Subject: Robot vacuum and mop with a washing station

Hello,

We sell floor-care products under our own brand and have them made under contract. We want a robot that vacuums and mops hard floors, with a docking station that charges it and washes and dries its mop cloths. Our customers are families who are tired of rinsing cloths by hand. We plan 200,000 sets a year at a middle price: cost matters, but it stands in the living room and must look the part.

The robot must turn on the spot between chair legs 400 mm apart, pass under furniture 115 mm off the floor and climb 20 mm door sills. It should weigh under 5 kg. It must run for 2.5 hours in its standard mode, find its way in unlit rooms and sweep to within 25 mm of a room's corner. Mopping has to scrub, not just wipe, and rugs must not get wet. The fan should be good for 3,000 Pa. The dust bin is emptied by hand and should hold 250 ml.

The station may be 500 mm wide, 480 mm deep and 500 mm high, without its cord. It holds 4 litres each of clean and dirty water, in containers that people can carry to the sink and clean inside by hand. Cloths must be dry within 4 hours. It runs on 230 V through an ordinary detachable cord with an IEC 60320 C13 connector. A leak must never reach the electrics.

People will lean on the closed tops of robot and station with 50 N, and push on an open lid with 15 N.

The factory is a plastics moulder. Its moulds take at most four side cores, and assembly is by hand, so every plug must be within reach when it is connected.

Regards,
Product manager, floor care

---

Two limits pull against each other. The station may be only 480 mm deep, yet the robot has to stand with its mops above a basin of water. I settle that first, then the robot, then the water above the mains supply.

**Getting the mops over a basin**

For scrubbing I compare a flat cloth dragged behind the robot with two pads that turn. A dragged cloth needs something in the station to rub it clean. Turning pads wash themselves on fixed ribs, with the motors that they already have. I take two pads of 134 mm, 135 mm apart between axes, so they wipe a strip 269 mm wide, but for a gap of 1 mm in the middle.

Under the pads come a sump, its hose and the wash water. That puts the pads' centres 43 mm above the floor. A robot standing level at that height needs a platform from caster to tail, about 300 mm, and an 8° ramp of 43 / tan 8° = 306 mm before it. With some 65 mm behind for dryer and hoses, the station would be over 650 mm deep. So the robot parks on the ramp itself, tail first and 8° nose down. The pads, 94 mm behind the wheels, gain 13 mm from the slope. The station comes out 432 mm deep, from the ramp's toe to the top's rear edge.

Ramp, basin and base are one PC-ABS moulding, so below the water line only hose elbows and float switch need sealing. Grooved ribs feed clean water into each pad from below, and scraper ribs wring it. The basin holds 0.3 litres, one wash, so 4 litres last for up to 13. A float switch stops the clean water before the basin overflows.

The dryer blows under the pads through two notches in the basin's rear rim. Both cloths together have a volume of about 105 ml. Even if all of that were water, the 40 W heater could evaporate 40 × 3,600 / 2.4 MJ/kg = 60 g an hour, so 105 g takes 1.75 hours at perfect efficiency. That leaves a factor of two for losses.

**A round robot that climbs**

A D-shaped nose gets into corners, but at this width its front corners would sweep a circle of 500 mm. The round body sweeps 354 mm over the camera's bezel. Its edge stays about 73 mm from a room's corner, so two side brushes reach out to 231 mm from the centre, which leaves 18 mm when the bumper touches both walls.

Cameras alone would save the turret, but they fail in the dark. A lidar brings the height to 103.3 mm, and a camera in the nose looks for shoes and cables.

For the sill, a skid under the bumper starts 17.8 mm above the floor, and its bevel rises to 20.4 mm near the rim, so a 20 mm edge meets a slope. The wheels must then follow the floor. Each sits on a swing arm that drops 27 mm, and the arm is the gear case itself, pivoting on a sleeve round the motor.

At the 5 kg limit, with all the weight on two 70 mm wheels, a 20 mm step asks for 24.5 N × 31.6 mm = 0.77 N m a wheel. A brushed 365 motor with 56:1 of spur gears gives 0.35 N m continuously and 1.2 N m at its peak. On the ramp the robot needs 49 × sin 8° = 6.8 N, against 0.35 / 0.035 = 10 N from each wheel. The peak puts 1.2 / 0.0196 = 61 N on the last teeth, 5.4 mm wide at module 0.8, or about 40 MPa at a form factor of 0.35. For nylon that is a short-term load only, so the drive's current is limited. At 4,500 rpm the robot travels at 0.29 m/s.

The arm's spring must lower the wheel without lifting the robot off its pads. With 0.8 mm wire, 5.2 mm mean diameter and 56 coils its rate is 0.51 N/mm. Stretched by 41 mm it pulls with 21 N, on levers of 24 and 61 mm, which gives 8 N at the tyre. I estimate 10 N of weight there, so the arm should stay on its stop.

A mop motor standing upright takes 37 of the 49 mm between chassis floor and deck with can and terminals. The other 12 mm cannot hold three spur stages, which take 20 mm in the wheel drive. So the motor lies flat and drives a brass worm and a 40-tooth acetal wheel: 7,200 / 40 = 180 rpm and 0.17 N m. A pad pressed down with about 3 N, at a friction of 0.5 and a mean radius of 47 mm, needs 0.07 N m. Magnets hold the pads' plates.

The roller, 150 mm long, floats in its own frame, and a soft bellows joins it to the bin. Its motor gives 10,300 / 8.57 = 1,200 rpm. The fan is bought, rated at 3,000 Pa. Ahead of its filter the bin keeps about 290 ml.

In the standard mode I budget 28 W: fan 7, roller 4, mops 6, wheels 4, side brushes 1, electronics 6. Over 2.5 hours that is 70 Wh. Four cells of 2.6 Ah hold 38 Wh; eight hold 77.

**Eight litres above a mains supply**

Tanks behind the robot, 400 mm wide and 420 mm high, would need 48 mm of water and 6 mm of walls. The station would then be 486 mm deep, and a slot that narrow is hard to clean by hand. I put two square tanks, 176 mm wide and 153 mm high, side by side above the bay. Each closes by itself when it is lifted off its spigot, and has a wire handle. A full tank weighs about 45 N, which puts 45 × 194 / 4 / 6.3 = 350 MPa on the 4 mm wire, so it must be ordered hard-drawn.

Pumps, valve, supply and control board share the deck between bay and tanks. Dams 53.5 mm high part the wet bays on both sides from the dry one in the middle, and skirts under the tanks' floor overlap them. Leaks run out through drains, or over rear notches that lie lower than any gap in the dams. No hose crosses the dry bay, but behind the liner the refill hose passes above the dryer's 24 V fan and heater. Deck and tank well are PBT-GF30 V0, as they bear 8 kg of water for years round the supply; liner and rear panel are PC-ABS V0.

**Making and joining it**

At 200,000 a year nearly every shape is injection moulded, with walls of mostly 2.2 mm in the robot and 3.5 mm in the station, and 0.6° of draft. Where a parting steps, the mould's halves mostly meet at 3°. No mould has more than four side cores. ABS covers and the PC-ABS chassis shrink differently, so the covers' screw holes are slots 1.2 mm longer than wide that point to the centre. Filled nylon makes the gear cases. The exceptions follow their shapes, among them extruded roller core and blades, turned worms, headed pins and axles, stamped electrodes, wound springs, and die-cut foam and cloth.

The robot is built upward from its chassis: wheel arms, mop drives, fan and sensors, then bumper and main board. Roller unit, battery and bottom cover follow from below, then the upper housing, plugged in while it stands tipped up. Leads run between bin and wheel wells, with slack at the arms and the roller frame. In the station, hoses and leads have loops so that they can be plugged while the tank well is held 150 mm above its place. The mains cores have a loop for the rear panel. The side panels' upper screws are driven from inside the tank well, where the divider leaves about 175 mm, so they need a short or angled driver. The owner reaches roller, brushes, pads, bin and filter without tools; the battery needs the bottom cover off.

**Against the brief**

Met: 354 mm to turn in (the side brushes reach further, but bend), 103.3 mm high and 4.3 kg; 18 mm from the corner; 290 ml of dust; 4 litres a tank, open at the top for a hand; a station of 448 × 432 × 441 mm; the C14 inlet for 230 V; the four side cores; plugs within reach. The fan is rated at 3,000 Pa, but the roller's mouth will see less. The lidar works in the dark; the camera needs light.

The robot's cover rests on the deck after bending 0.5 mm. Behind the bin, where the 2.4 mm deck spans about 100 mm, a strip as wide then sees 50 × 100 / 4 / 96 = 13 MPa, which ABS bears, so it takes 50 N; a push on the turret is to be tested. With the tanks out, the station's lid would bow by nearly 30 mm under 50 N if only its ends bore it. So the divider between the tanks rises to 0.4 mm under a rib that runs from front to back in the lid's middle, with a gap for the tanks' latches. With half the span the lid bows an eighth as far, about 4 mm. Its section modulus of about 140 mm³ then sees 50 × 214 / 4 / 140 = 19 MPa, which PC-ABS bears, so the lid takes 50 N midway between front and back, with the tanks in or out. That counts on all three long ribs; at the front edge the first one bears most of the load, so the stress there has to be worked out before release. The open lid's arms see about 16 MPa at 15 N; its stop is to be tested.

To be tested: 2.5 hours, how well the pads scrub and come clean, drying in 4 hours, leaks in the wet bays, and the tyres' grip on a square sill, where torque suffices but friction alone does not: its coefficient would have to be 31.6 / (35 - 20) = 2.1, and rubber gives about 1, so square sills are missed unless the treads hook on. The hold on the charging electrodes is to be tested too, as it relies on low chocks and the drag of the gears. The pads cannot be lifted by motor. An ultrasonic sensor makes the robot steer round rugs when it mops, so rugs need a second run without pads; its reliability is to be tested too. A leaking refill hose could drip on the dryer's fan, so the target for leaks is missed there. It is also missed in the wet bays, where a leak can reach the 24 V terminals of pumps and valve: they need sealed terminals or hoods, which aren't in the model yet. Cost is not yet worked out.

To be done next; none of it is in the model that follows, and all of it holds up its release:

1. Run the refill hose inside a wider one, which leads a leak past the dryer and out at the base. Its way down has to be worked out, and it costs handwork.
2. Make the tyres' treads, now 2 mm deep, coarser, so that they hook on a square edge. Their depth and stiffness have to be worked out and tested; they may be louder on hard floors.
3. Seal the 24 V terminals of pumps and valve, or put hoods over them.
4. Work out the stress at the front edge of the station's lid under 50 N, and stiffen that edge if it is too high.

design.py (build123d, millimetres) builds the pieces and their assembly, and ends with product, the parts list, where each made piece names the folder of its shop programs. Its other words: bodies: what moves as one, the first standing still; joins: how the copies of a body hold; joints: a tree, each at 0 in the pose drawn; stops: copies that meet at the end of a range; couples: gears, screws, belts and cables; followers: pushed along until they touch; springs: their two ends; cables: drawn only; order: each copy with the way it comes from, and how far; show: about six seconds of the product at work; bends: pressed aside as the other moves; carries: the load of its use; yearly: how many are made in a year; spec: the ratings, loads, sizes and flows of such a product; drives: what moves each axis. Part 1 of 5:

FILE: design.py
"""Robot vacuum and mop, parked in its pad-washing station."""
import math
from collections import namedtuple
from functools import cache

from build123d import *


# ---- Shop practice
DRAFT, PIN_DRAFT = 0.6, 0.5
WALL = 2.2  # the robot's mouldings
SHELL = 3.5  # the station's mouldings
RIB_ROOT = 1  # radius at the roots of ribs; walls meet with half their thickness
TIGHT = 0.04  # press fits, on the diameter; in plastics they are knurled, grooved or shut in
GLUE_GAP = 0.1  # bonded seats, on the diameter
BACKLASH = 0.06  # taken off each gear's teeth
SLOT_PLAY = 1.2  # the covers' screw holes are slots that point to the centre: wide mouldings shrink unlike
SHUT_OFF = 3  # draft of faces along which a mould's halves close on each other
Screw = namedtuple("Screw", "d head high pilot clear boss")
SMALL, MEDIUM, LARGE = Screw(2.2, 4.2, 1.8, 1.75, 2.5, 5), Screw(2.9, 5.5, 2.4, 2.3, 3.2, 6.4), Screw(3.5, 6.6, 2.9, 2.8, 3.9, 8)
SMALL_GF, MEDIUM_GF, LARGE_GF = SMALL._replace(pilot=1.95), MEDIUM._replace(pilot=2.6), LARGE._replace(pilot=3.1)  # in glass-filled plastics
MEDIUM_PC = MEDIUM._replace(pilot=2.5)  # in PC-ABS

# ---- Robot. Its origin is on the floor under its centre; the nose points to -y, and +x is its left.
TILT = 8  # nose down, on the ramp
DOCKED = (0, 68, 30)
RADIUS, HEIGHT = 176.5, 103.3
BELLY = 11
RIM_Z, SEAM_Z, TOP_Z = 19, 26, 79  # lower edge of the side wall, seam above the bumper's strip, top of the cover
SILL = 20  # the highest that it climbs
SKID_R, SKID_Z, DISH_FRONT_R = 171.9, 17.8, 167.5  # the strip's skid leads a sill under the bottom cover's edge, which leaves the bumper its travel
FLOOR_Z, FLOOR_TOP = 22, 24.4  # chassis floor
DECK_Z, DECK_TOP, COVER_Z = 73.5, 75.9, 76.4  # upper housing's deck and the cover's underside
CHASSIS_R, CHASSIS_Y = 170.5, 2  # set back to leave the bumper its travel
COVER_FRONT_R, COVER_EDGE = 168, 4
BUMPER_END, SKIRT_START = 7, 13  # the gap at the flanks
BUMPER_INSIDE, BUMPER_TRAVEL, PANE_SEAT = 173.5, 4, 175.2
NOSE_WINDOW, NOSE_PANE, NOSE_Z, NOSE_CORNER, NOSE_BEVEL = (83, 39), (68, 27), 47.5, 7, 1
FLANK_Y, FLANK_Z, FLANK_HIGH = (-77, -30), 55, 18
LIDAR_Y, CAP_D, CAP_HIGH, CAP_RING_D, BAND_D, RECESS_D = -70, 80, 11, 58, 72, 87
KEY_Y = -139

# Drive wheels
TRACK, WHEEL_D, WHEEL_WIDE, HUB_D, TREADS = 236, 70, 18, 62, 18
FINE, COARSE, SHIFT = 0.6, 0.8, 0.3  # modules and profile shift
PINION_Z, SPUR_Z, LAST_PINION_Z, AXLE_Z, ROLLER_Z = 12, 48, 14, 49, 30  # numbers of teeth
STAGE = FINE * (PINION_Z + SPUR_Z) / 2
ARM_LENGTH = 2 * STAGE + COARSE * (LAST_PINION_Z + AXLE_Z) / 2
ARM_X, PIVOT_Z, ARM_DROP = 128, 41, 27
ARM_SLOPE = math.degrees(math.asin((PIVOT_Z - WHEEL_D / 2) / ARM_LENGTH))
PIVOT_Y = -ARM_LENGTH * math.cos(math.radians(ARM_SLOPE))
ARM_CIRCLES = [(0, 12.5), (STAGE, 17.6), (ARM_LENGTH, 23)]
ARM_SCREWS = [(9, 17.4), (22, -19.9), (ARM_LENGTH + 24.6, 0)]
CASE_WALL, ARM_DEEP, SLEEVE_D, SLEEVE_LONG = 2, 18.2, 31.7, 24
TRUNNION_D, TRUNNION, PIVOT_PLAY = 8, (22.5, 25), 0.2  # the arm is borne at both ends, 46 apart, with wheel and spring between
LUG_R, LUG_D, SPRING_X = 24, 8, 143
SPRING_POST, SPRING_END, SPRING_PEG_D = (SPRING_X, 33.5), 31.5, 3.6
BEARING_SEATS = (-7, 6.5)
GEAR_PIN_D, PIN_FLOOR, SECOND_SEAT, PINION_WIDE = 2, 1, 15.4, 5  # the pins stand in blind holes at both ends, in case and cover
PIN_BOSS, GEAR_RECESS, WHEEL_PINION, ROLLER_PINION = 5, 2.5, 2.6, 7.6  # the pins' bosses reach into the gears; the pinions' heights
WEB, WEB_RING, SECOND_WIDE = 2, (12, 23), 4.5  # the gears are cored out to a web between these diameters
WELL = [(104.6, -80), (147, -80), (152.8, -72), (152.8, 40), (104.6, 40)]
HOOD_TOP, SADDLE_X, WELL_CORNER = 73.2, (125, 127.6), 3
HOOD_SCREWS = [(132, -84.6), (157.4, 10), (118, 44.6)]
WHEEL_SWITCH = (123.9, -36.4, 59.4)  # the arm's lug presses its lever only at the end of the drop, beyond what sills and the ramp ask
WHEEL_SWITCH_LEADS = (-32, 67.6)  # y and z at which they leave the hood
SWITCH_PINS = (-5.08, 0, 5.08)  # common, normally open, normally closed
SWITCH_THICK, LEVER_PIVOT, LEVER_FREE = 5.8, (-5.4, 5.7), 22  # the lever's angle at rest

# Motors
CAN_D, SHAFT_D, SHAFT_LONG, MOTOR_BOSS, MOTOR_HOLES = 27.7, 2.3, 12, 10, [(0, -8), (0, 8)]
MOTOR_TABS = [(0, -8), (0, 8)]
SHORT_CAN, LONG_CAN, CAN_VENT = 32.6, 37.8, (6, 4, -25)  # the vent slots' width, length and place

# Roller
ROLLER_Y, ROLLER_D, CORE_D, CORE_HALF, CORE_BORE, STUB = -22, 36, 20, 75, 8, 6
SWEEP_R = ROLLER_D / 2 + 0.8  # blades and bristles are bent on a hard floor
IDLE_SEAT, STUB_LONG, ROLLER_SWING = 4.8, 8.2, 10  # with the guard off, the idle end swings down by this angle, and the stub draws out
DRIVE_BEARING, DRIVE_BOSS, DRIVE_MOUTH = (12, 18, 4), 21.6, -2.8  # 6701
HOOD_R, HOOD_HALF, FRAME_END, FRAME_NOSE, FRAME_Z, FRAME_Y = 19.5, 79, 81.2, 86.6, 4.6, (-48, 4)
FRAME_PIVOT, FRAME_PIN_D, FRAME_FLOAT, FRAME_SADDLE = (-62, 17), 5, 7, (81.7, 86.5)
ROLLER_REACH = STAGE + COARSE * (LAST_PINION_Z + ROLLER_Z) / 2
ROLLER_LEAN = 15  # the motor stands this far ahead of the roller
BOX_CIRCLES, BOX_DEEP = [(0, 12.5), (STAGE, 17.5), (ROLLER_REACH, 15.5)], 14
BOX_SCREWS = [(-14.1, 0), (STAGE, 19.2), (ROLLER_REACH - 4, -17.7)]
FRAME_SCREWS = [(-46.8, 11), (2.8, 11)]
LATCH_X, LATCH_Z, BARB = 45, 13, 0.6
SPOUT_HALF, SPOUT_Z, SPOUT_END = 27, (26.2, 41), 2.5
PORT_HALF, PORT_Y, PORT_TOP, BOOT_TOP, BOOT_WALL, BOOT_FOLD, BOOT_PRESS = 33, (13.8, 15.6), 51.2, 47, 0.8, 3.2, 0.35
TUNNEL = (-90, 35, -50, 14)
ROOF_Z, ROOF_TOP = 52, 54.2

# Mops
MOP_AT, MOP_TURN, PAD_D, PAD_THICK, PLATE_D = (67.5, 94), 60, 134, 5, 128
WORM_Z, WORM_D, WORM_TEETH, WORM_HALF, WORM_FACE = 42, 8, 40, 6, 5
WORM_X = (WORM_D + COARSE * WORM_TEETH) / 2
WORM_LEAD = math.pi * COARSE
WORM_HELIX = math.degrees(math.atan(COARSE / WORM_D))
WORM_HUB, WORM_TIP, WORM_NECK, WORM_JOURNAL, WORM_BORE = -16.8, 13.5, 5.8, 3, (2.28, 10)
WORM_SHOULDER, WORM_BEARING = (4.6, 9.5), (3, 10, 4)  # 623; the pads turn so that the worm's thrust goes into it, not into the motor
TAPE, HOOK_RING = 0.5, (92, 126)  # hook and loop, each
MOP_MOTOR_Y = -19.5
MOP_SCREWS = [(4, 24), (-21, 12), (-1, -44), (40.5, -30)]
MOP_EAR, MOP_UP, MOP_DOWN = 2.4, 2, 1.5
BARREL_D, BARREL_Z, STEM_TOP, STEM_AF, SHANK, HUB_ENDS = 14, (8.5, 23.5), 18.3, 7.8, 6, (33.2, 51)
BUSH_Z, BUSH = (33.5, 46.5), (12, 16, 4)
SEAL_Z, MOP_SLEEVE_D = 13, 21.6
NOZZLE_AT = (42, 128)

# Side brushes and caster
BRUSH_AT, BRUSH_REACH, BRUSH_TURN = (118, -98), 78, -87
BRUSH_MOTOR_X, BRUSH_SCREWS = -26, [(-20, 15.5), (-20, -15.5), (-42, 0)]
CASTER_Y, CASTER_TRAIL, CASTER_D, CASTER_WIDE, FORK_D, FORK_TOP, SOCKET_TOP = -128, 6, 22, 16, 42, 33, 45

# Battery, bin, fan and water
BATTERY, BATTERY_Y = (135, 38, 38), -82
BIN, BIN_TOP, BIN_CATCH_Z = (-90, 90, 17.6, 70), 73.9, 63
FILTER = (120, 8, 44)
FAN_Y, FAN_D, FAN_Z, FAN_HIGH, DUCT_TOP, DUCT_FRONT = 110, 62, 45.4, 22, 44, 70.9
FAN_SCREWS = [(-28.5, 86), (28.5, 86), (-17, 143)]
DUCT_SCREWS = [(-37.5, 97), (37.5, 97)]
TANKLET, TANKLET_TOP, TANKLET_R, TANKLET_TURN, TANKLET_PORTS = (52, 23), 70, 155, 22, [(-5, 30), (5, 30)]
TANKLET_SCREW, OVERFLOW, OVERFLOW_D, BARB_LONG, BARB_D = (-28, 6), (-12, -4), 6.4, 8, 3.8
DOSER_AT, DOSER_SCREWS = (64, 143), [(-22, 0), (22, 0)]

# Boards, sensors and fixings
MAIN_BOARD, MAIN_Z = [(88, -101), (88, -130), (62, -149)], 57
MAIN_SCREWS, FRONT_POSTS = (66, -110), (31, -143)
KEYPAD, KEYPAD_Z, KEYPAD_SCREWS = (-24, 24, -153, -124), 66.4, (20, -128)
POWER_SWITCH, POWER_BODY, POWER_TRAVEL, FINGER_DISH, DISH_Z = (13, -147.5), (9, 3.6, 3.5), 2, (20, 11), 73.1
MICROPHONES = [(-9, -133), (9, -133), (-9, -147)]
PCB = 1.6
SOCKETS = {"battery": (24, -113.5), "roller": (44, -105), "charge": (54, -105), "lidar": (-14, -113), "vision": (-42, -105), "fan": (-55, -105), "keys": (-50, -135),
           "pump": (69.5, -122), "carpet": (-69.5, -122), "dock": (-50, -143)}
SIDE_SOCKETS = {"wheel": (78.5, -105), "sensors": (83.5, -118.5), "mop": (76.5, -113), "brush": (76.5, -121), "bumper": (76.5, -129)}  # left; mirrored on the right
KEYPAD_SOCKET, BATTERY_HOLE = (-19, -139), (40, BATTERY_Y)
CAMERA_Y, CAMERA_SCREWS, CAMERA_SEAT, LENS_X = (-165, -153), (35, -158), 36, 18
LIDAR_Z, LIDAR_SCREWS = 60, [(-24, -24), (24, -24), (-24, 24), (24, 24)]
TURRET_Z, TURRET_SCREWS = 64.8, [(43, 0), (0, 43), (-43, 0), (0, -43)]
VISION_AT, VISION_Z, VISION_SCREWS = (-66, -18), 60, [(0, -24), (0, 24)]
SPEAKER_AT, SPEAKER_D, CARPET_AT = (39, -117.5), 23, (-34, -116)
CLIFFS = [(50, -135, 20), (80, -120, 34), (151, 60, 112)]  # x, y and heading
WALL_SENSOR, WALL_SENSOR_Z = (160, -26), 54
BUMPER_SCREWS, BUMPER_SCREW_R = (22, 84), 171.6  # angles from the nose
GUIDE_POST, GUIDE_D, COVER_SEAT = (48, -154), 6.4, 18.6
BUMPER_SPRING, BUMPER_SPRING_Y, BUMPER_SWITCH = (80, 31), (-149, -135), (99, -125, 26.4)
COVER_INSIDE, BRUSH_HOLE_D = [(164.2, COVER_SEAT), (162, COVER_SEAT - 2.05), (147.7, BELLY + WALL), (0, BELLY + WALL)], 26
COVER_SCREWS = [GUIDE_POST, (80, -76), (100, 22), (158, 43), (0, 156)]
DECK_SCREWS, ROOF_SCREWS, DECK_SEAT = [(163.5, 26), (109, 126)], (56, -88), 69
MAGNETS, MAGNET_Z = [(100, -108), (132, 76)], 74.6
CONTACT_AT, CONTACT_SEAT, RECEIVER_AT, EMITTER_D = (22, 44), 174.1, (10, 61), 5
REFILL_Y, REFILL_Z, REFILL_D, REFILL_LIP, SPOUT_ENTERS = 172.4, 32, 14, 2.5, 3  # the spout ends this far beyond the valve's lip
VENT_X, VENT_Z = range(52, 92, 6), (48, 66)

# ---- Station. Its origin is on the floor under the middle of the front.
STATION_HIGH, CROWN, OVERHANG, TOP_UNDER, TOP_EDGE = 441, 2, 4, 436.4, 0.8
SIDE_X, SEAM_X, SEAM_Y, BACK_Y = 220, 214, (48, 254), 305
FRONT_BOW, REAR_BOW, FRONT_CORNER, REAR_CORNER = 721, 515, 22, 9
MIDDLE_Y = sum(SEAM_Y) / 2
SIDE_BOW = ((SEAM_Y[1] - MIDDLE_Y) ** 2 + (SIDE_X - SEAM_X) ** 2) / (2 * (SIDE_X - SEAM_X))
SEAM_GAP, LID_Y = 0.8, SEAM_Y
BAY_HALF, BAY_HIGH, BAY_CORNER, BAY_START, BAY_BLEND = (193, 184), 154, 30, 50, 2  # half widths at the floor and at the top
RAMP_TOE, RAMP_HALF, RAMP_CORNER, RAMP_BEVEL = -123, (173, 191), 24, 12
BASE_Z, LIP_Z, LEDGE_Z = 0.5, 2.4, 12
STUD_X, STUD_PITCH, STUD_ROWS, STUD_COLUMNS, STUD_D, STUD_HIGH = 97, (9, 11), 18, 6, 2.6, 1
HUMP_HALF, TRACK_START = 36, 94
KEY_PITCH, KEYS_Y = 29, 22
# Inside the station
BASIN_Y, BASIN_REACH, BASIN_Z, BASIN_FALL = DOCKED[1] + MOP_AT[1] * math.cos(math.radians(TILT)), PAD_D / 2 + 4, 22, 1  # it holds 0.3 litres, a whole wash
SUMP_Y, SUMP_D, SUMP_Z, STRAINER_HIGH = 112, 40, 17, 5
FEED_RIB, FEED_WIDE, FEED_DEEP, WASH_Z = (19, 65), 10, 3, 20  # from and to these radii of a pad
WASH_AT = (MOP_AT[0] + 40, BASIN_Y)
ELBOW_D, ELBOW_DEEP, ELBOW_BOSS = 8, 6, 13
BASIN_SWITCH, BASIN_SEAT, BASIN_STEM, BASIN_STROKE = (0, 146), 23.2, 8, 3  # it stops the clean water 2.5 below the brim
BASIN_WALL, BASIN_BOSS, BASIN_THREAD, BASIN_SEAL, SEAL_RECESS = 2.8, (17, 6), 11, (8, 11, 1), (12.6, 0.8)
LINER_HALF, LINER_BACK, LINER_TOP, LINER_DRAFT = 194, 249, 156, 1.5
LINER_SCREWS = [(202, 95), (202, 165), (104, 257.5)]
GUIDE_AT, GUIDE_Z, GUIDE_ROLL, GUIDE_NOTCH_Z = (187, 63), 50, (18, 12), 69  # 1.5 clear of the robot on each side
FEET, TOE_FOOT = [(204, 74), (188, 247)], (146, -80)
FRAME = (-196, 196, 40, 262)  # pump deck and tank well at their tops
PUMP_DECK_Z, TANK_DECK_Z, FLANGE_Z = 168, 264, 424
PUMP_DECK_SCREWS, STACK_SCREWS = [(150, 70), (140, 222)], [(176, 60), (176, 240)]
PANEL_X, PANEL_Y, REAR_X, PANEL_Z, REAR_SEAT, DRIVER_D = 140, 66, 158, (245, 400), 273, 9
DAM_X, DAM_TOP, DAM_NOTCH, DAM_NOTCH_Z, SKIRT_X = 76.5, 225, (170, 212), 208, 82
DRAIN_AT, DRAIN_D, DRY_DRAIN = (165, 250), 12, (-60, 251)
TANK_X, TANK_Y, TANK_SIDE, TANK_HIGH, TANK_WALL = 92.5, 148.5, 176, 153, 3.2  # 4 litres, 7 below the brim
TANK_PORT, TANK_POST, HANDLE_D, LEVEL_Z, LEVEL_LEAD_Z = (0, -30), (0, -71), 4, 396, 385
TANK_PLAY, TANK_KEY, TANK_RIBS, TANK_RIB, TANK_LEAD_IN, DIVIDER_HIGH, LEVEL_SEAT = 0.7, (38, 8), (38, 50), 4.2, (402, 418), 110, 184.3
HINGE_X, HINGE_Y, HINGE_Z, HINGE_D, HINGE_WIDE, LID_OPEN = 110, 273, 434, 5, 30, 95
CONTROL_SCREWS, REAR_STRIP_SCREWS = [(60, 22), (150, 30)], [(45, 286), (HINGE_X - 26, 284), (HINGE_X + 25, 278)]
PANEL_BOARD, PANEL_BOARD_Z, PANEL_BOARD_SCREWS = (-50, 50, 12, 32), 431.2, (44, 22)
DRYER, DRYER_TOP, HEATER_AT, HEATER_PITCH, DRYER_SCREWS = (-92, 92, 252.6, 293), 64, (60, 272.6), 32, (97, 278)
SNOUT_X, SNOUT_FRONT, SNOUT_Z, AIR_SILL_Z = (32, 82), 231.5, 52.7, 42  # the dryer blows under the pads, through notches that lie 10 above the basin's brim
SUPPLY_AT, SUPPLY_SCREWS = (0, 100), [(x, y) for x in (-52.5, 52.5) for y in (-38.5, 38.5)]
SUPPLY_SEAT = PUMP_DECK_Z - 0.5  # the supply's maker lets the screws enter by 2 at most
CONTROL_BOARD, CONTROL_BOARD_Z, CONTROL_BOARD_SCREWS = (-55, 55, 166, 226), 180, [(50, 171), (50, 221)]
PUMP_AT, PUMP_SCREWS, VALVE_AT, VALVE_SCREWS = (135, 130), [(-20, 0), (20, 0)], (100, 205), [(-16, 0), (16, 0)]
HOSE_HOLE, NOTCH_Z, INLET_Z = (112, 273), 195, 215
STATION_SOCKETS = {"supply": (34, 172), "panel": (0, 171), "clean pump": (50, 182), "wash valve": (50, 196), "refill valve": (50, 208), "clean level": (18, 171),
                   "dirty pump": (-50, 184), "dirty level": (-50, 204), "basin": (34, 221), "heater": (24, 220), "dryer": (14, 221), "beacon": (1, 221), "electrodes": (-12, 220)}
PANEL_SOCKET = (14, 24)
CHOCK_HALF, CHOCK_ANGLE, CHOCK_RISE = 9, 20, 3  # the tyres' chocks: their holding slope and their way up
LEAF_Z, LEAF_WIDE, LEAF_THICK, LEAF_BEND, LEAF_RUNS, LEAF_ANGLES = 140.5, 8, 0.5, 1, (11, 37, 5), (16, -50)
LEAF_FREE = 5  # degrees by which the docked robot presses it back: 3 mm, 1.6 N
BUFFER_X, BUFFER_Y, BUFFER_Z = 34, 238.6, 68  # the ribs that stop the robot 2.5 beyond its place


# ---- Sketches and features
def sin(angle):
    return math.sin(math.radians(angle))


def cos(angle):
    return math.cos(math.radians(angle))


def tan(angle):
    return math.tan(math.radians(angle))


def polar(radius, angle):
    return radius * cos(angle), radius * sin(angle)


def both(*points):
    """The points and their mirror images across the centre line."""
    return [(side * p[0], *p[1:]) for p in points for side in ((1, -1) if p[0] else (1,))]


def placed(place, points):
    return [tuple((place * Pos(*p)).position)[:2] for p in points]


def poly(points, r=0):
    face = Face(Wire.make_polygon(points))
    return face.fillet_2d(r, face.vertices()) if r else face


def rect(x0, x1, y0, y1, r=0):
    return poly([(x0, y0), (x1, y0), (x1, y1), (x0, y1)], r)


def box(wide, high, x=0, y=0, r=0):
    return rect(x - wide / 2, x + wide / 2, y - high / 2, y + high / 2, r)


def disc(d, x=0, y=0):
    return Face(Wire.make_circle(d / 2, Plane((x, y, 0))))


def discs(d, points):
    return [disc(d, *p) for p in points]


def hexagon(flats):
    return poly([polar(flats / 2 / cos(30), 60 * k) for k in range(6)])


def hull(circles, inset=0):
    """The outline round circles (x, radius) that stand in a row on the X axis."""
    circles = [(x, r - inset) for x, r in circles]
    turns = [180] + [math.degrees(math.acos((r - s) / (u - x))) for (x, r), (u, s) in zip(circles, circles[1:])] + [0]
    at = lambda k, angle: Vector(circles[k][0], 0) + Vector(polar(circles[k][1], angle))
    last = len(circles) - 1
    edges = [Edge.make_three_point_arc(at(0, -turns[1]), at(0, 180), at(0, turns[1])),
             Edge.make_three_point_arc(at(last, turns[last]), at(last, 0), at(last, -turns[last]))]
    for side in (1, -1):
        edges += [Edge.make_line(at(k, side * turns[k + 1]), at(k + 1, side * turns[k + 1])) for k in range(last)]
        edges += [Edge.make_three_point_arc(*(at(k, side * a) for a in (turns[k], (turns[k] + turns[k + 1]) / 2, turns[k + 1]))) for k in range(1, last)]
    return Face(Wire(edges))


def slot(d, start, end):
    run = Vector(end) - Vector(start)
    return Location(start, math.degrees(math.atan2(run.Y, run.X))) * hull([(0, d / 2), (run.length, d / 2)])


def sector(inner, outer, start, end, y=0):
    """Part of a ring, between two angles from the nose."""
    at = lambda r, angle: Vector(0, y) + Vector(polar(r, angle - 90))
    arcs = [Edge.make_three_point_arc(at(r, start), at(r, (start + end) / 2), at(r, end)) for r in (inner, outer)]
    return Face(Wire(arcs + [Edge.make_line(at(inner, a), at(outer, a)) for a in (start, end)]))


def inset(face, by):
    return Face(face.outer_wire().offset_2d(-by, kind=Kind.INTERSECTION))


def faces_of(sketch):
    return [face for part in (sketch if isinstance(sketch, list) else [sketch]) for face in part.faces()]


def pair(sketch):
    return [half for face in faces_of(sketch) for half in (face, face.mirror(Plane.YZ))]


def one(shape):
    return Part([solid for part in (shape if isinstance(shape, list) else [shape]) for solid in part.solids()])


def prism(sketch, start, end, draft=DRAFT, on=Plane.XY):
    """The sketch extruded from start to end along the plane's normal; it narrows toward end by the draft."""
    way, solids = math.copysign(1, end - start), []
    for face in faces_of(sketch):
        solid = extrude(face, abs(end - start), dir=(0, 0, way), mode=Mode.PRIVATE).solid()
        if draft:
            walls = [wall for wall in solid.faces() if abs(wall.normal_at().Z) < 0.5]
            solid = solid.draft(walls, Plane((0, 0, 0), z_dir=(0, 0, way)), draft)
        solids.append(solid.moved(on.location * Pos(0, 0, start)))
    return solids


def pad(sketch, start, end, draft=DRAFT, on=Plane.XY):
    add(prism(sketch, start, end, draft, on))


def pocket(sketch, start, end, draft=DRAFT, on=Plane.XY):
    add(prism(sketch, start, end, draft, on), mode=Mode.SUBTRACT)


def holes(d, points, start, end, on=Plane.XY):
    pocket(discs(d, points), start, end, 0, on)


def bores(d, points, mouth, end, on=Plane.XY):
    """Moulded holes, which narrow from their mouths."""
    pocket(discs(d, points), mouth, end, PIN_DRAFT, on)


def lead_ins(d, points, mouth, way, size=0.4):
    """Chamfers on the mouths of holes that run up (1) or down (-1) from there."""
    pocket(discs(d + 2 * size, points), mouth, mouth + way * (size + 0.2), 45)


def turned(outline, x=0, y=0):
    """A section (radius, z), given as corners or as a face, revolved about Z."""
    section = Plane.XZ.location * (outline if isinstance(outline, Face) else poly(outline))
    return revolve(section, Axis.Z, mode=Mode.PRIVATE).solid().moved(Pos(x, y))


def rounded(points, radii):
    """A polygon with some corners, given by their numbers, rounded."""
    face = poly(points)
    for k, r in radii.items():
        face = face.fillet_2d(r, [face.vertices().sort_by_distance(points[k])[0]])
    return face


def bosses(points, start, end, screw=MEDIUM, pilot_to=None, on=Plane.XY):
    """Screw bosses that rise from start to end, with their pilot holes."""
    pad(discs(screw.boss, points), start, end, on=on)
    bores(screw.pilot, points, end, start if pilot_to is None else pilot_to, on)


def pillars(points, under, start, end, screw=MEDIUM, d=9):
    """Tall bosses, cored out from under the floor."""
    pad(discs(d, points), start, end)
    pocket(discs(d - 3.8, points), under, end - 3 * screw.d)
    bores(screw.pilot, points, end, end - 3 * screw.d)


def cups(points, face, seat, end, screw=MEDIUM, play=0):
    """Sunk seats for screw heads: open at face, the head at seat, and bearing on the other piece at end. play: the holes are radial slots, longer by this."""
    ends = lambda point: [Vector(point) + Vector(point).normalized() * side * play / 2 for side in (1, -1)]
    pad(discs(screw.head + 4.2, points), face + math.copysign(1, end - face), end)
    pocket(discs(screw.head + max(1, play + 0.1), points), face, seat)
    pocket([slot(screw.clear, *ends(p)) if play else disc(screw.clear, *p) for p in points], face, end, 0)


def tray(sketch, start, end, radius, draft=DRAFT):
    """Prisms whose edges round the end face are rounded: the outside of a tub, or its inside."""
    return [solid.fillet(radius, solid.faces().sort_by(Axis.Z)[-1 if end > start else 0].edges()) for solid in prism(sketch, start, end, draft)]


def coves(piece, radius, where=lambda edge: True):
    """Rounds the sharp inside corners that where picks."""
    seen, corners = {}, []
    for face in piece.faces():
        for edge in filter(where, face.edges()):
            if edge in seen:
                middle = edge @ 0.5
                if face.normal_at(middle).cross(edge % 0.5).dot(seen[edge].normal_at(middle)) > 0.5:
                    corners.append(edge)
            seen[edge] = face
    add(piece.part.solid().fillet(radius, corners), mode=Mode.REPLACE)


def teeth(module, count, shift=0.0, gap_behind=False, addendum=0.9):
    """An involute gear's outline, with a tooth on +X, or with a gap on -X."""
    pitch = module * count / 2
    base, tip, root = pitch * cos(20), pitch + module * (addendum + shift), pitch - module * (1.25 - shift)
    involute = lambda r: math.sqrt(max((r / base) ** 2 - 1, 0)) - math.acos(min(base / r, 1))
    half = lambda r: math.degrees((math.pi / 2 + 2 * shift * sin(20) / cos(20) - BACKLASH / module) / count + involute(pitch) - involute(r))
    foot, step, edges = max(base, root), 360 / count, []
    for k in range(count):
        middle = k * step + (180 + step / 2) * gap_behind
        at = lambda r, side, on=0: polar(r, middle + on + side * half(r))
        for side in (-1, 1):
            edges.append(Edge.make_three_point_arc(at(foot, side), at((foot + tip) / 2, side), at(tip, side)))
            if root < base:
                edges.append(Edge.make_line(at(root, side), at(base, side)))
        edges += [Edge.make_line(at(tip, -1), at(tip, 1)), Edge.make_line(at(root, 1), at(root, -1, step))]
    return Face(Wire(edges))


# Sketch planes: ALONG_X takes (y, z) and runs along x; ALONG_Y takes (-x, z) and runs along y.
ALONG_X = Plane.YZ
ALONG_Y = Plane((0, 0, 0), x_dir=(-1, 0, 0), z_dir=(0, 1, 0))
SIDES = (1, -1)

# ---- Places
ROBOT = Location(DOCKED, (TILT, 0, 0))
FLIP = Rot(180, 0, 0)
ARMS = [Plane((side * ARM_X, PIVOT_Y, PIVOT_Z), x_dir=(0, cos(ARM_SLOPE), -sin(ARM_SLOPE)), z_dir=(side, 0, 0)).location for side in SIDES]
ROLLER_AXIS = Plane((0, ROLLER_Y, ROLLER_D / 2), x_dir=(0, 1, 0), z_dir=(1, 0, 0)).location
GEAR_BOX = ROLLER_AXIS * Pos(0, 0, FRAME_END) * Rot(0, 0, ROLLER_LEAN - 90) * Pos(-ROLLER_REACH, 0)
MOPS = [Location((side * MOP_AT[0], MOP_AT[1], 0), (0, 0, side * MOP_TURN)) for side in SIDES]
WORMS = [mop * Location((side * WORM_X, 0, WORM_Z), (-90, 0, 0)) for mop, side in zip(MOPS, SIDES)]
BRUSHES = [Location((side * BRUSH_AT[0], BRUSH_AT[1], 0), (0, 0, 90 - 90 * side)) for side in SIDES]
CASTER = Pos(0, CASTER_Y)
CASTER_AXLE = CASTER * Location((0, CASTER_TRAIL, CASTER_D / 2), (0, 90, 0))
LIDAR = Pos(0, LIDAR_Y)
TANKLET_PLACE = Rot(0, 0, TANKLET_TURN) * Pos(0, TANKLET_R)
DOSER = Location((*DOSER_AT, FLOOR_TOP), (0, 0, -25))
CLIFF_PLACES = [Location((side * x, y, 0), (0, 0, side * turn)) for x, y, turn in CLIFFS for side in SIDES]
STRIP_SCREWS = both(*[polar(BUMPER_SCREW_R, angle - 90) for angle in BUMPER_SCREWS])
DRIVE_SCREWS = [p for brush in BRUSHES for p in placed(brush, BRUSH_SCREWS)]
MOP_PILLARS = both(*placed(MOPS[0], MOP_SCREWS))
BOX_EARS = [tuple((GEAR_BOX.inverse() * Pos(FRAME_END, *p)).position)[:2] for p in FRAME_SCREWS]
TANKS = [Location((side * TANK_X, TANK_Y, TANK_DECK_Z + SHELL), (0, 0, 90 * side)) for side in SIDES]
REFILL = ALONG_Y.location * Pos(0, REFILL_Z, REFILL_Y)
SPIGOTS = [p for tank in TANKS for p in placed(tank, [TANK_PORT])]
OVERFLOW_AT = placed(TANKLET_PLACE, [OVERFLOW])
BACK_WALL = Location((0, LINER_BACK, LEDGE_Z), (LINER_DRAFT, 0, 0))
_, LIP_Y, SPOUT_HEIGHT = (ROBOT * REFILL * Pos(0, 0, -REFILL_LIP)).position
BEACON_HEIGHT = (ROBOT * Pos(0, RADIUS, RECEIVER_AT[1])).position.Z


def back_wall_y(z):
    return LINER_BACK - (z - LEDGE_Z) * sin(LINER_DRAFT) / cos(LINER_DRAFT)


def frame_inset(z, top):
    """How far the draft has drawn a frame's wall in at a height."""
    return (top - z) * sin(DRAFT) / cos(DRAFT)


PANEL_ROWS = [(z, frame_inset(z, top)) for z, top in zip(PANEL_Z, (TANK_DECK_Z, FLANGE_Z))]


# ---- Robot: chassis and covers
def chassis_plan():
    plan = disc(2 * CHASSIS_R, 0, CHASSIS_Y)
    return plan.cut(*[slot(9.4, (x, y), (x, y + BUMPER_TRAVEL)) for x, y in STRIP_SCREWS])


def switch_pins(x, y):
    return [(x - 3.25, y), (x + 3.25, y)]


def arm_saddles(side):
    """Half in the chassis and half in the hood: the sleeve's end and the cover's trunnion bear; the middle rib only takes the thrust."""
    pivot, inner = [(PIVOT_Y, PIVOT_Z)], WELL[0][0] + WALL
    holes(SLEEVE_D - 2 * (ARM_X - inner) * tan(DRAFT) + PIVOT_PLAY, pivot, side * (inner - 4), side * (inner + 1), ALONG_X)
    holes(SLEEVE_D + 0.8, pivot, side * (SADDLE_X[0] - 1), side * ARM_X, ALONG_X)
    holes(TRUNNION_D + PIVOT_PLAY, pivot, side * (ARM_X + TRUNNION[0]), side * (ARM_X + TRUNNION[1] + 1), ALONG_X)


def tunnel_end():
    """What lies on the tunnel's side of its open end, which leans."""
    return one(prism(rect(-120, TUNNEL[1] + 1.6, -80, 40), FLOOR_Z, ROOF_TOP, SHUT_OFF))


def port_window():
    """From the tunnel into the bin well."""
    return one(prism(rect(0.8 - PORT_HALF, PORT_HALF - 0.8, TUNNEL[3] - 4, 19.6), FLOOR_Z, PORT_TOP + 0.4, SHUT_OFF))


def make_chassis():
    """Floor with wheel wells, roller tunnel, battery bay, bin well and the seats of all modules"""
    bay = box(BATTERY[0] + 2, BATTERY[1] + 1.6, 0, BATTERY_Y, 2)
    x0, x1, y0, y1 = TUNNEL
    spring_x, spring_z = BUMPER_SPRING
    on_floor = lambda edge: edge.length > 30 and abs(edge.center().Z - FLOOR_TOP) < 0.1
    with BuildPart() as chassis:
        pad(chassis_plan(), FLOOR_Z, FLOOR_TOP, 0)
        pad(pair([sector(CHASSIS_R - 3.1, CHASSIS_R - 0.2, a, b, CHASSIS_Y) for a, b in ((41, 56), (92, 148))]), FLOOR_TOP, DECK_SEAT - 0.3)
        # Wheel wells, with the lower saddles of the arms
        pad(pair(poly(WELL, WELL_CORNER)), FLOOR_TOP, PIVOT_Z)
        coves(chassis, WALL / 2, lambda edge: on_floor(edge) and (edge.center() - Vector(0, CHASSIS_Y, FLOOR_TOP)).length < CHASSIS_R - 2)  # not at the rim
        pocket(pair(inset(poly(WELL), WALL - 0.2)), PIVOT_Z, FLOOR_TOP)
        pad(pair(rect(*SADDLE_X, WELL[0][1] + 1, -42)), FLOOR_TOP, PIVOT_Z)
        for side in SIDES:
            arm_saddles(side)
        pocket(pair(rounded([(107.6, -41.7), (127.8, -41.7), (127.8, -64), (150, -64), (150, 29), (128, 29), (128, 37.6), (107.6, 37.6)], {3: 3, 4: 3})), FLOOR_Z, FLOOR_TOP, 0)
        pad(pair(rect(SPRING_X - 2.5, SPRING_X + 2.5, 29.4, 37.4)), FLOOR_TOP, 64)  # the spring's hook lies on this shoulder
        pocket(pair(rect(SPRING_X - 4, SPRING_X + 4, 28, SPRING_END + 0.05)), 64, 61.4)
        pad(pair(box(3, 3, SPRING_X, 37.6)), FLOOR_TOP, PIVOT_Z - 1)
        pad(discs(SPRING_PEG_D, both(SPRING_POST)), 64, HOOD_TOP - 2.3)
        # Bin well, roller tunnel, battery bay and caster well
        pad(poly([(-37, 73.4), (-97, 73.4), (-97, 14.3), (97, 14.3), (97, 73.4), (37, 73.4), (37, 70.4), (94, 70.4), (94, 17.3), (-94, 17.3), (-94, 70.4), (-37, 70.4)]), FLOOR_TOP, DECK_Z - 0.3)
        coves(chassis, WALL / 2, lambda edge: on_floor(edge) and abs(edge.center().X) < 98 and (abs(edge.center().X) > 96 or edge.center().Y > 73))  # not where the bin stands
        add(tunnel_end().intersect(one(prism(rect(x0 - WALL, x1 + 3, y0 - WALL, y1 + 2), FLOOR_TOP, ROOF_TOP))))
        add(tray(inset(bay, -WALL), FLOOR_TOP, ROOF_TOP, 1.5 * WALL))
        coves(chassis, WALL / 2, lambda edge: on_floor(edge) and abs(edge.center().X) < 98 and edge.center().Y < 0)
        pad(rect(x1 - 2, 82, y0 - WALL - 0.4, y0 - 0.2), FLOOR_TOP, 36)
        pad(disc(FORK_D + 6, 0, CASTER_Y).fuse(box(22, 8, 0, CASTER_Y + FORK_D / 2 + 1)), FLOOR_TOP, FORK_TOP + 1 + WALL)
        add(tray([rect(x0, 102, y0, y1), bay], FLOOR_Z, ROOF_Z, WALL / 2), mode=Mode.SUBTRACT)
        pad(pair(rect(PORT_HALF - 3, PORT_HALF + 1.6, PORT_Y[0] - 2, y1 + 0.6)), ROOF_Z, FLOOR_Z)  # grooves for the suction port
        add(port_window(), mode=Mode.SUBTRACT)
        pocket(rect(-PORT_HALF - 0.2, PORT_HALF + 0.2, PORT_Y[0] - 0.05, PORT_Y[1] + 0.15), FLOOR_Z, PORT_TOP + 0.4, 0)
        pad(rect(1.3 - SPOUT_HALF, SPOUT_HALF - 1.3, DUCT_FRONT + 0.1, DUCT_FRONT + 2.1), FLOOR_TOP, 28.6)  # backs the bin gasket
        add(tray(disc(FORK_D + 2, 0, CASTER_Y), FLOOR_Z, FORK_TOP + 1, WALL / 2), mode=Mode.SUBTRACT)
        pad(disc(9, 0, CASTER_Y), FORK_TOP + 1, SOCKET_TOP)
        pad([CASTER * Rot(0, 0, 45 + 90 * k) * rect(3, FORK_D / 2 + 2, -0.8, 0.8) for k in range(4)], FORK_TOP + 1 + WALL, SOCKET_TOP - 3)
        bores(4.4, [(0, CASTER_Y)], SOCKET_TOP, FORK_TOP)
        holes(16, [BATTERY_HOLE], ROOF_Z, ROOF_TOP)  # takes the battery's socket
        pad(pair(box(2, 18, 62, BATTERY_Y)), ROOF_Z, BELLY + WALL + BATTERY[2] + 0.1, 0)
        # The speaker's seat, and its tube down to the bottom cover's grille
        pad(disc(SPEAKER_D + 2.8, *SPEAKER_AT), FLOOR_TOP, FLOOR_TOP + 2, 0)
        holes(SPEAKER_D + GLUE_GAP, [SPEAKER_AT], FLOOR_TOP, FLOOR_TOP + 2)
        pad(disc(SPEAKER_D + 0.6, *SPEAKER_AT), FLOOR_Z, BELLY + WALL + 0.3)
        bores(SPEAKER_D - 2.6, [SPEAKER_AT], BELLY + WALL, FLOOR_TOP)
        lifted = FRAME_PIVOT[1] + (ROLLER_Y - FRAME_PIVOT[0]) * sin(FRAME_FLOAT) + (ROLLER_D / 2 - FRAME_PIVOT[1]) * cos(FRAME_FLOAT)
        pad(box(2, 14, -60, ROLLER_Y), ROOF_Z, lifted + HOOD_R + 1.8)  # upper stop of the roller frame
        pad(pair(rect(*FRAME_SADDLE, FRAME_PIVOT[0] - 4.6, FRAME_PIVOT[0] + 4.6)), FLOOR_Z, FRAME_PIVOT[1])
        for side in SIDES:
            holes(FRAME_PIN_D + 0.3, [FRAME_PIVOT], side * (FRAME_SADDLE[0] - 1), side * (FRAME_SADDLE[1] + 1), ALONG_X)
        # Bumper springs and switches
        pad(pair(rect(spring_x - 5, spring_x + 5, BUMPER_SPRING_Y[1] - 4, BUMPER_SPRING_Y[1] + WALL)), FLOOR_TOP, spring_z + 5)
        pocket(pair(rect(spring_x - 3.3, spring_x + 3.3, BUMPER_SPRING_Y[1] - 5, BUMPER_SPRING_Y[1] + 0.05)), spring_z + 5, spring_z - 3.1)
        pad(pair(box(11, 3.4, *BUMPER_SWITCH[:2])), FLOOR_TOP, BUMPER_SWITCH[2], 0)
        pad(discs(2 - GLUE_GAP, both(*switch_pins(*BUMPER_SWITCH[:2]))), BUMPER_SWITCH[2], BUMPER_SWITCH[2] + 5.5, 0)
        # Openings for shafts and sensors, and the drip nozzles
        pad(disc(18, *CARPET_AT), FLOOR_TOP, FLOOR_TOP + 3, 0)
        pocket([*discs(MOP_SLEEVE_D + 0.8, both(MOP_AT)), *discs(9, both(BRUSH_AT)), disc(14, *CARPET_AT), *[place * box(16.2, 8.2) for place in CLIFF_PLACES]], FLOOR_Z, FLOOR_TOP + 3, 0)
        pad(discs(4, both(NOZZLE_AT)), FLOOR_TOP, FLOOR_TOP + BARB_LONG)
        pad(discs(4.4, both(NOZZLE_AT)), FLOOR_Z, BELLY + 0.2)
        bores(2.2, both(NOZZLE_AT), BELLY, FLOOR_TOP + BARB_LONG)
        pad([box(REFILL_D + 4, 2.2, 0, REFILL_Y - y) for y in (2.6, 8.4)], FLOOR_TOP, REFILL_Z)  # the refill valve's saddles
        holes(REFILL_D, [(0, REFILL_Z)], REFILL_Y - 11, REFILL_Y, ALONG_Y)
        # Screw bosses
        pillars(both(*HOOD_SCREWS), FLOOR_Z, FLOOR_TOP, PIVOT_Z, MEDIUM_PC, 8)
        pillars(MOP_PILLARS, FLOOR_Z, FLOOR_TOP, WORM_Z - MOP_EAR, MEDIUM_PC, 8)
        pillars(both(MAIN_SCREWS, FRONT_POSTS), FLOOR_Z, FLOOR_TOP, MAIN_Z, MEDIUM_PC, 8.4)
        pillars(both(WALL_SENSOR), FLOOR_Z, FLOOR_TOP, WALL_SENSOR_Z, MEDIUM_PC, 8)
        pillars(both(*DECK_SCREWS), FLOOR_Z, FLOOR_TOP, DECK_SEAT, MEDIUM_PC)
        bosses(both(ROOF_SCREWS), ROOF_TOP, DECK_SEAT, MEDIUM_PC, DECK_SEAT - 10)
        bosses(placed(LIDAR, LIDAR_SCREWS), ROOF_TOP, LIDAR_Z, MEDIUM_PC, ROOF_Z)
        bosses(placed(Pos(*VISION_AT), VISION_SCREWS), ROOF_TOP, VISION_Z, MEDIUM_PC, ROOF_Z)
        bosses(both(CAMERA_SCREWS), FLOOR_TOP, CAMERA_SEAT, MEDIUM_PC, CAMERA_SEAT - 10)
        bosses(DRIVE_SCREWS + DUCT_SCREWS + placed(DOSER, DOSER_SCREWS), FLOOR_Z, FLOOR_Z - 5.5, MEDIUM_PC, FLOOR_TOP)
        pad(discs(GUIDE_D, both(*COVER_SCREWS)), FLOOR_TOP, FLOOR_TOP + 3, 0)
        bosses(both(*COVER_SCREWS), FLOOR_Z, COVER_SEAT, MEDIUM_PC, FLOOR_TOP + 3)
        holes(MEDIUM.clear, placed(TANKLET_PLACE, [TANKLET_SCREW]), FLOOR_Z, FLOOR_TOP)
        holes(OVERFLOW_D + 0.3, OVERFLOW_AT, FLOOR_Z, FLOOR_TOP)
    return chassis.part


def brush_hole_plugs():
    """The room in the bottom cover's brush holes, up to its sloping inside."""
    under = turned([(0, BELLY), (RADIUS, BELLY), (RADIUS, COVER_SEAT), *COVER_INSIDE])
    return [one(plug.intersect(under)) for plug in prism(discs(BRUSH_HOLE_D + 0.5, both(BRUSH_AT)), BELLY, SEAM_Z, 0)]


def make_bottom_cover():
    """A shallow dish whose bevel climbs sills; it closes the battery bay and the roller's pivots"""
    underside = [(0, BELLY), (148, BELLY), (166, COVER_SEAT - 3.4), (170.9, COVER_SEAT - 1), (171, COVER_SEAT)]
    bevel = [(DISH_FRONT_R - 6, COVER_SEAT - 5.2), (DISH_FRONT_R - 0.1, COVER_SEAT - 0.5), (DISH_FRONT_R, COVER_SEAT), (RADIUS, COVER_SEAT), (RADIUS, COVER_SEAT - 5.2)]
    with BuildPart() as cover:
        add(turned([*underside, *COVER_INSIDE]))
        cups(both(*COVER_SCREWS), BELLY, COVER_SEAT - 2, COVER_SEAT, play=SLOT_PLAY)
        add(turned([*underside, (171, HEIGHT), (0, HEIGHT)]), mode=Mode.INTERSECT)
        add(one(turned(bevel).intersect(one(prism(rect(-200, 200, -200, SKIRT_START), BELLY, SEAM_Z)))), mode=Mode.SUBTRACT)  # under the bumper it runs out above the skid
        pad(pair(rect(*FRAME_SADDLE, FRAME_PIVOT[0] - 4.6, FRAME_PIVOT[0] + 4.6)), BELLY + WALL, FRAME_PIVOT[1])
        for side in SIDES:
            holes(FRAME_PIN_D + 0.3, [FRAME_PIVOT], side * (FRAME_SADDLE[0] - 1), side * (FRAME_SADDLE[1] + 1), ALONG_X)
        pad([box(BATTERY[0] + 4.4, 1.6, 0, BATTERY_Y + side * (BATTERY[1] / 2 + 1.3)) for side in SIDES], BELLY + WALL, BELLY + 5, 0)
        pocket([rect(-89, 101, -53.5, 9, 3), *pair(rect(107.4, 151, -58, 34, 3)), disc(FORK_D + 2, 0, CASTER_Y), disc(15, *CARPET_AT),
                *discs(MOP_SLEEVE_D + 0.8, both(MOP_AT)), *discs(BRUSH_HOLE_D, both(BRUSH_AT)), *discs(5.4, both(NOZZLE_AT)), *discs(OVERFLOW_D + 1.2, OVERFLOW_AT),
                *[place * box(17, 9) for place in CLIFF_PLACES]], BELLY, COVER_SEAT + 1)
        pocket([Pos(*SPEAKER_AT) * slot(3.2, (x, -half), (x, half)) for offset, half in ((2.5, 7.8), (7.5, 3.4)) for x in (-offset, offset)], BELLY, BELLY + WALL)
    return cover.part


def behind(y, start, end, draft=DRAFT):
    return prism(rect(-200, 200, y, 200), start, end, draft)


def upper_housing_slide():
    """The openings in the rear wall: contacts, refill spout, dock receivers and emitter, and exhaust slots"""
    with BuildPart() as steel:
        pad(rect(-95, 32, 23, 70), 178, 200, 0, ALONG_Y)
        pad(discs(4 - TIGHT, both(CONTACT_AT)) + [disc(REFILL_D + 1, 0, REFILL_Z), disc(EMITTER_D, 0, RECEIVER_AT[1])] + discs(7, both(RECEIVER_AT)), 168, 178, 0, ALONG_Y)
        pad(discs(11.4, both(CONTACT_AT)), CONTACT_SEAT, 178, 0, ALONG_Y)
        pad([slot(2.8, (-x, VENT_Z[0]), (-x, VENT_Z[1])) for x in VENT_X], 178, 146, on=ALONG_Y)
    return steel.part

@cache
def upper_housing_blank():
    shoulder = DECK_Z - 0.2
    with BuildPart() as housing:
        add(turned([(RADIUS, RIM_Z), (RADIUS - 0.55, shoulder), (173.6, shoulder), (173.6, DECK_TOP), (0, DECK_TOP), (0, DECK_Z), (171, DECK_Z), (171.1, 71), (173.1, 71), (173.6, RIM_Z)]))
        add(behind(SKIRT_START, RIM_Z, TOP_Z), mode=Mode.INTERSECT)
        pocket(rect(-200, 200, 0, SKIRT_START + 2.8), TOP_Z, shoulder, 0)
        pad(disc(2 * (COVER_FRONT_R - 2.7)), DECK_Z, DECK_TOP, 0)
        # Turret collar and the seats of turret and key board
        pad(disc(RECESS_D - 2.4, 0, LIDAR_Y), DECK_TOP, DECK_TOP + 1.2, 20)
        bosses(placed(LIDAR, TURRET_SCREWS), DECK_Z, TURRET_Z + WALL, pilot_to=DECK_Z + 1.4)
        bosses(both(KEYPAD_SCREWS), DECK_Z, KEYPAD_Z + PCB, SMALL, DECK_Z + 0.8)
        pocket([disc(BAND_D + 0.4, 0, LIDAR_Y), rect(-94, 94, BIN[2] - 0.5, BIN[3] + 0.5, 3), disc(8, 0, KEY_Y),
                *discs(1.6, MICROPHONES)], DECK_Z, DECK_TOP + 2, 0)
        # The power switch's knob stands in a dish for the finger
        dish = box(*FINGER_DISH, *POWER_SWITCH, 4)
        pad(inset(dish, -1.4), DECK_Z, DISH_Z - 1.4, 0)
        pocket(dish, DECK_TOP, DISH_Z, 20)
        pocket(box(POWER_TRAVEL + 3, 3, *POWER_SWITCH, 0.4), DISH_Z, DISH_Z - 1.4, 0)
        cups(both(*DECK_SCREWS, ROOF_SCREWS), DECK_TOP, DECK_SEAT + 2, DECK_SEAT, play=SLOT_PLAY)
        cups(both(FRONT_POSTS), DECK_TOP, MAIN_Z + PCB + 2, MAIN_Z + PCB, play=SLOT_PLAY)
        pad(discs(12, both(*MAGNETS)), DECK_Z, MAGNET_Z - 3.6, 0)
        holes(9.2, both(*MAGNETS), DECK_TOP, MAGNET_Z)
        holes(6.1, both(*MAGNETS), MAGNET_Z, MAGNET_Z - 2)
    return housing.part


def make_upper_housing():
    with BuildPart() as housing:
        add(upper_housing_blank())
        add(upper_housing_slide(), mode=Mode.SUBTRACT)
    return housing.part


def make_top_cover():
    def dome(radius, top, edge):
        return turned(rounded([(0, DECK_Z + 0.1), (radius, DECK_Z + 0.1), (radius - 0.1, top), (0, top)], {2: edge}))

    with BuildPart() as cover:
        add(dome(RADIUS - 0.4, TOP_Z, COVER_EDGE - 1.5).intersect(one(behind(SKIRT_START, DECK_Z, TOP_Z + 1))))
        add(dome(COVER_FRONT_R, TOP_Z, COVER_EDGE))
        add(dome(RADIUS - 2.4, COVER_Z, 0.4).intersect(one(behind(SKIRT_START + 2.4, DECK_Z, TOP_Z, 0))), mode=Mode.SUBTRACT)
        add(dome(COVER_FRONT_R - WALL, COVER_Z, 0.8), mode=Mode.SUBTRACT)
        add(turned([(0, DECK_Z), (RECESS_D / 2, DECK_Z), (RECESS_D / 2, TOP_Z - 0.8), (RECESS_D / 2 + 0.8, TOP_Z), (0, TOP_Z)], 0, LIDAR_Y), mode=Mode.SUBTRACT)
        pocket(disc(11, 0, KEY_Y), TOP_Z, TOP_Z - 0.3, 60)  # touch key
        holes(1.2, MICROPHONES, COVER_Z, TOP_Z)
        pad(discs(8.8, both(*MAGNETS)), COVER_Z, MAGNET_Z, 0)
        holes(6.1, both(*MAGNETS), MAGNET_Z, MAGNET_Z + 2)
    return cover.part


# ---- Robot: bumper and turret
def band(inner, outer):
    return turned([(inner, 0), (outer, 0), (outer, HEIGHT), (inner, HEIGHT)])


def nose(size, corner, inner, outer):
    """A rounded rectangle on the nose, between two radii."""
    return one(one(prism(box(*size, 0, NOSE_Z, corner), -150, -200, 0, ALONG_Y)).intersect(band(inner, outer)))


def flank(shrink, inner, outer, side=1):
    window = rect(FLANK_Y[0] + shrink, FLANK_Y[1] - shrink, FLANK_Z - FLANK_HIGH / 2 + shrink, FLANK_Z + FLANK_HIGH / 2 - shrink, 2.6 - shrink)
    return one(one(prism(window, side * 140, side * 200, 0, ALONG_X)).intersect(band(inner, outer)))


def bumper_slides():
    """The stepped openings of the three windows."""
    front = nose(NOSE_WINDOW, NOSE_CORNER, PANE_SEAT, 199) + nose((NOSE_WINDOW[0] - 6, NOSE_WINDOW[1] - 6), NOSE_CORNER - 3, 172, 199)
    return [one(front)] + [one(flank(0, PANE_SEAT, 199, side) + flank(1.8, 172, 199, side)) for side in SIDES]


@cache
def bumper_blank():
    spring_x, spring_z = BUMPER_SPRING
    switch_x, switch_y, _ = BUMPER_SWITCH
    with BuildPart() as bumper:
        add(turned(rounded([(BUMPER_INSIDE, SEAM_Z), (RADIUS, SEAM_Z), (RADIUS - 0.5, TOP_Z), (BUMPER_INSIDE + 0.5, TOP_Z)], {2: 1.2, 3: 0.5})))
        add(prism(rect(-200, 200, -200, BUMPER_END), SEAM_Z, TOP_Z + 1), mode=Mode.INTERSECT)
        # Spring seats, switch ribs and bosses for the strip
        inside = disc(2 * BUMPER_INSIDE + 1.6)
        pad(pair(rect(spring_x - 5, spring_x + 5, -170, BUMPER_SPRING_Y[0] + 4) & inside), SEAM_Z, spring_z + 5)
        pocket(pair(rect(spring_x - 3.3, spring_x + 3.3, BUMPER_SPRING_Y[0] - 0.05, BUMPER_SPRING_Y[0] + 5)), spring_z + 5, spring_z - 3.1)
        pocket(pair(rect(spring_x - 3.3, spring_x + 2.4, -170, BUMPER_SPRING_Y[0] - 1.7) & disc(2 * BUMPER_INSIDE)), spring_z + 5, SEAM_Z + 2)
        pad(pair(rect(switch_x + 3.6, switch_x + 5.6, -170, switch_y - 10.5) & inside), SEAM_Z, SEAM_Z + 7)
        pad(discs(SMALL.boss + 0.6, STRIP_SCREWS), SEAM_Z, SEAM_Z + 7.5)
        bores(SMALL.pilot, STRIP_SCREWS, SEAM_Z, SEAM_Z + 6)
    return bumper.part


def make_bumper():
    with BuildPart() as bumper:
        add(bumper_blank())
        add(bumper_slides(), mode=Mode.SUBTRACT)
    return bumper.part


def round_strip():
    """The room outside the bumper strip, up to its widest edge, and behind its right end."""
    plan = rect(-220, 220, -220, BUMPER_END - 1).fuse(rect(-220, 0, -220, BUMPER_END + 3))
    return one(one(prism(plan, SKID_Z, SEAM_Z - 0.5, SHUT_OFF)).cut(one(prism(disc(2 * (RADIUS - 2)), SEAM_Z, BELLY, SHUT_OFF))))


def make_bumper_strip():
    x, y = GUIDE_POST
    top = FLOOR_Z - 0.3
    with BuildPart() as strip:
        add(turned(rounded([(163, RIM_Z), (SKID_R - 0.1, RIM_Z), (SKID_R, SKID_Z), (SKID_R + 0.5, SKID_Z), (RADIUS - 0.1, SILL + 0.6), (RADIUS, SEAM_Z - 0.5),
                            (RADIUS - 0.5, SEAM_Z - 0.5), (RADIUS - 0.5, SEAM_Z), (RADIUS - 2.2, SEAM_Z), (RADIUS - 2.3, top), (163, top)], {4: 0.6})))  # the bevel rides up on a sill
        add(prism(rect(-200, 200, -200, BUMPER_END), SEAM_Z, SKID_Z), mode=Mode.INTERSECT)
        # The slots guide the bumper and end its travel
        pad(pair(slot(GUIDE_D + 7, (x, y), (x, y - BUMPER_TRAVEL)) & disc(2 * 169)), RIM_Z, top, 0)
        pocket(pair(slot(GUIDE_D + 0.3, (x, y - 0.15), (x, y - BUMPER_TRAVEL + 0.15))), RIM_Z, top, 0)
        pad(discs(7.4, STRIP_SCREWS), top, SEAM_Z)
        pocket(discs(SMALL.head + 0.5, STRIP_SCREWS), SKID_Z, SEAM_Z - 1.8)
        holes(SMALL.clear, STRIP_SCREWS, RIM_Z, SEAM_Z)
    return strip.part


def make_nose_bezel():
    with BuildPart() as bezel:
        add(nose((NOSE_WINDOW[0] - 0.3, NOSE_WINDOW[1] - 0.3), NOSE_CORNER, PANE_SEAT, RADIUS + 0.4))
        add(nose(NOSE_PANE, 3, 170, 180), mode=Mode.SUBTRACT)
        front = bezel.faces().sort_by(SortBy.AREA)[-2:].sort_by(Axis.Y)[0]
        chamfer(front.inner_wires()[0].edges(), NOSE_BEVEL)
    return bezel.part


def make_nose_pane():
    with BuildPart() as pane:
        add(nose((NOSE_PANE[0] + 6, NOSE_PANE[1] + 5), 4.5, PANE_SEAT - 1.2, PANE_SEAT))
        add(nose((NOSE_PANE[0] - 0.3, NOSE_PANE[1] - 0.3), 3, PANE_SEAT - 0.5, RADIUS + 0.4 - NOSE_BEVEL))
    return pane.part


def make_flank_pane():
    with BuildPart() as pane:
        add(flank(0.3, PANE_SEAT, RADIUS - 0.1))
    return pane.part


def make_turret_band():
    """The dark ring that the lidar looks through; its ears are screwed under the deck."""
    top = HEIGHT - 2
    with BuildPart() as ring:
        pad(disc(BAND_D + 5), TURRET_Z, TURRET_Z + WALL, 0)
        pad([slot(8, (0.8 * x, 0.8 * y), (x, y)) for x, y in TURRET_SCREWS], TURRET_Z, TURRET_Z + WALL, 0)
        pad(disc(BAND_D + 0.2), TURRET_Z + WALL, top)
        pocket(disc(BAND_D - 3.6), TURRET_Z, top)
        holes(MEDIUM.clear, TURRET_SCREWS, TURRET_Z, top)
    return ring.part


def make_turret_cap():
    low, top, r = HEIGHT - CAP_HIGH, HEIGHT - 2, CAP_D / 2
    with BuildPart() as cap:
        add(turned(rounded([(r - 2, low), (r, low), (r - 0.2, HEIGHT), (CAP_RING_D / 2 + 0.6, HEIGHT), (CAP_RING_D / 2, HEIGHT - 0.5), (0, HEIGHT - 0.5), (0, top - 0.4),
                            (CAP_RING_D / 2, top - 0.4), (CAP_RING_D / 2 + 2, top), (BAND_D / 2 - 0.15, top), (BAND_D / 2 - 0.1, top - 1.5), (r - 2.2, top - 1.5)], {2: 1})))
    return cap.part


# ---- Robot: wheel modules
def gear_case(circles, deep, screws):
    """Floor and wall of a gear case that carries its motor, on the motor's face."""
    pad(hull(circles), 0, deep)
    pad(discs(SMALL.boss + 0.2, screws), 0, deep)
    add(tray(hull(circles, CASE_WALL - 0.2), deep, CASE_WALL, CASE_WALL / 2), mode=Mode.SUBTRACT)
    bores(5.4, MOTOR_HOLES, 1.5 * CASE_WALL + 0.2, CASE_WALL)  # level seats for the screws' heads
    bores(SMALL_GF.pilot, screws, deep, deep - 7)
    bores(2.5, screws, 0, deep - 7)
    holes(MOTOR_BOSS + 0.1, [(0, 0)], 0, CASE_WALL)
    lead_ins(MOTOR_BOSS + 0.1, [(0, 0)], 0, 1)
    holes(2.8, MOTOR_HOLES, 0, CASE_WALL)


def pin_boss(x, top):
    """A gear pin is pressed into it, down to the floor of its hole."""
    pad(disc(PIN_BOSS, x, 0), CASE_WALL, top, PIN_DRAFT)
    holes(GEAR_PIN_D - TIGHT / 2, [(x, 0)], PIN_FLOOR, top)
    lead_ins(GEAR_PIN_D, [(x, 0)], top, -1, 0.3)


def pin_seat(x, mouth, end):
    """The cover's hole for a gear pin."""
    holes(GEAR_PIN_D + 0.05, [(x, 0)], mouth, end)
    lead_ins(GEAR_PIN_D, [(x, 0)], mouth, 1, 0.5)


def gear_cover(circles, deep, screws):
    pad([hull(circles, 0.2), *discs(SMALL.boss, screws)], deep, deep + CASE_WALL, 0)
    pad(hull(circles, CASE_WALL), deep, deep - 0.3, 0)
    holes(SMALL.clear, screws, deep, deep + CASE_WALL)


def handed(piece, plane):
    with BuildPart() as other:
        add(piece.mirror(plane))
    return other.part
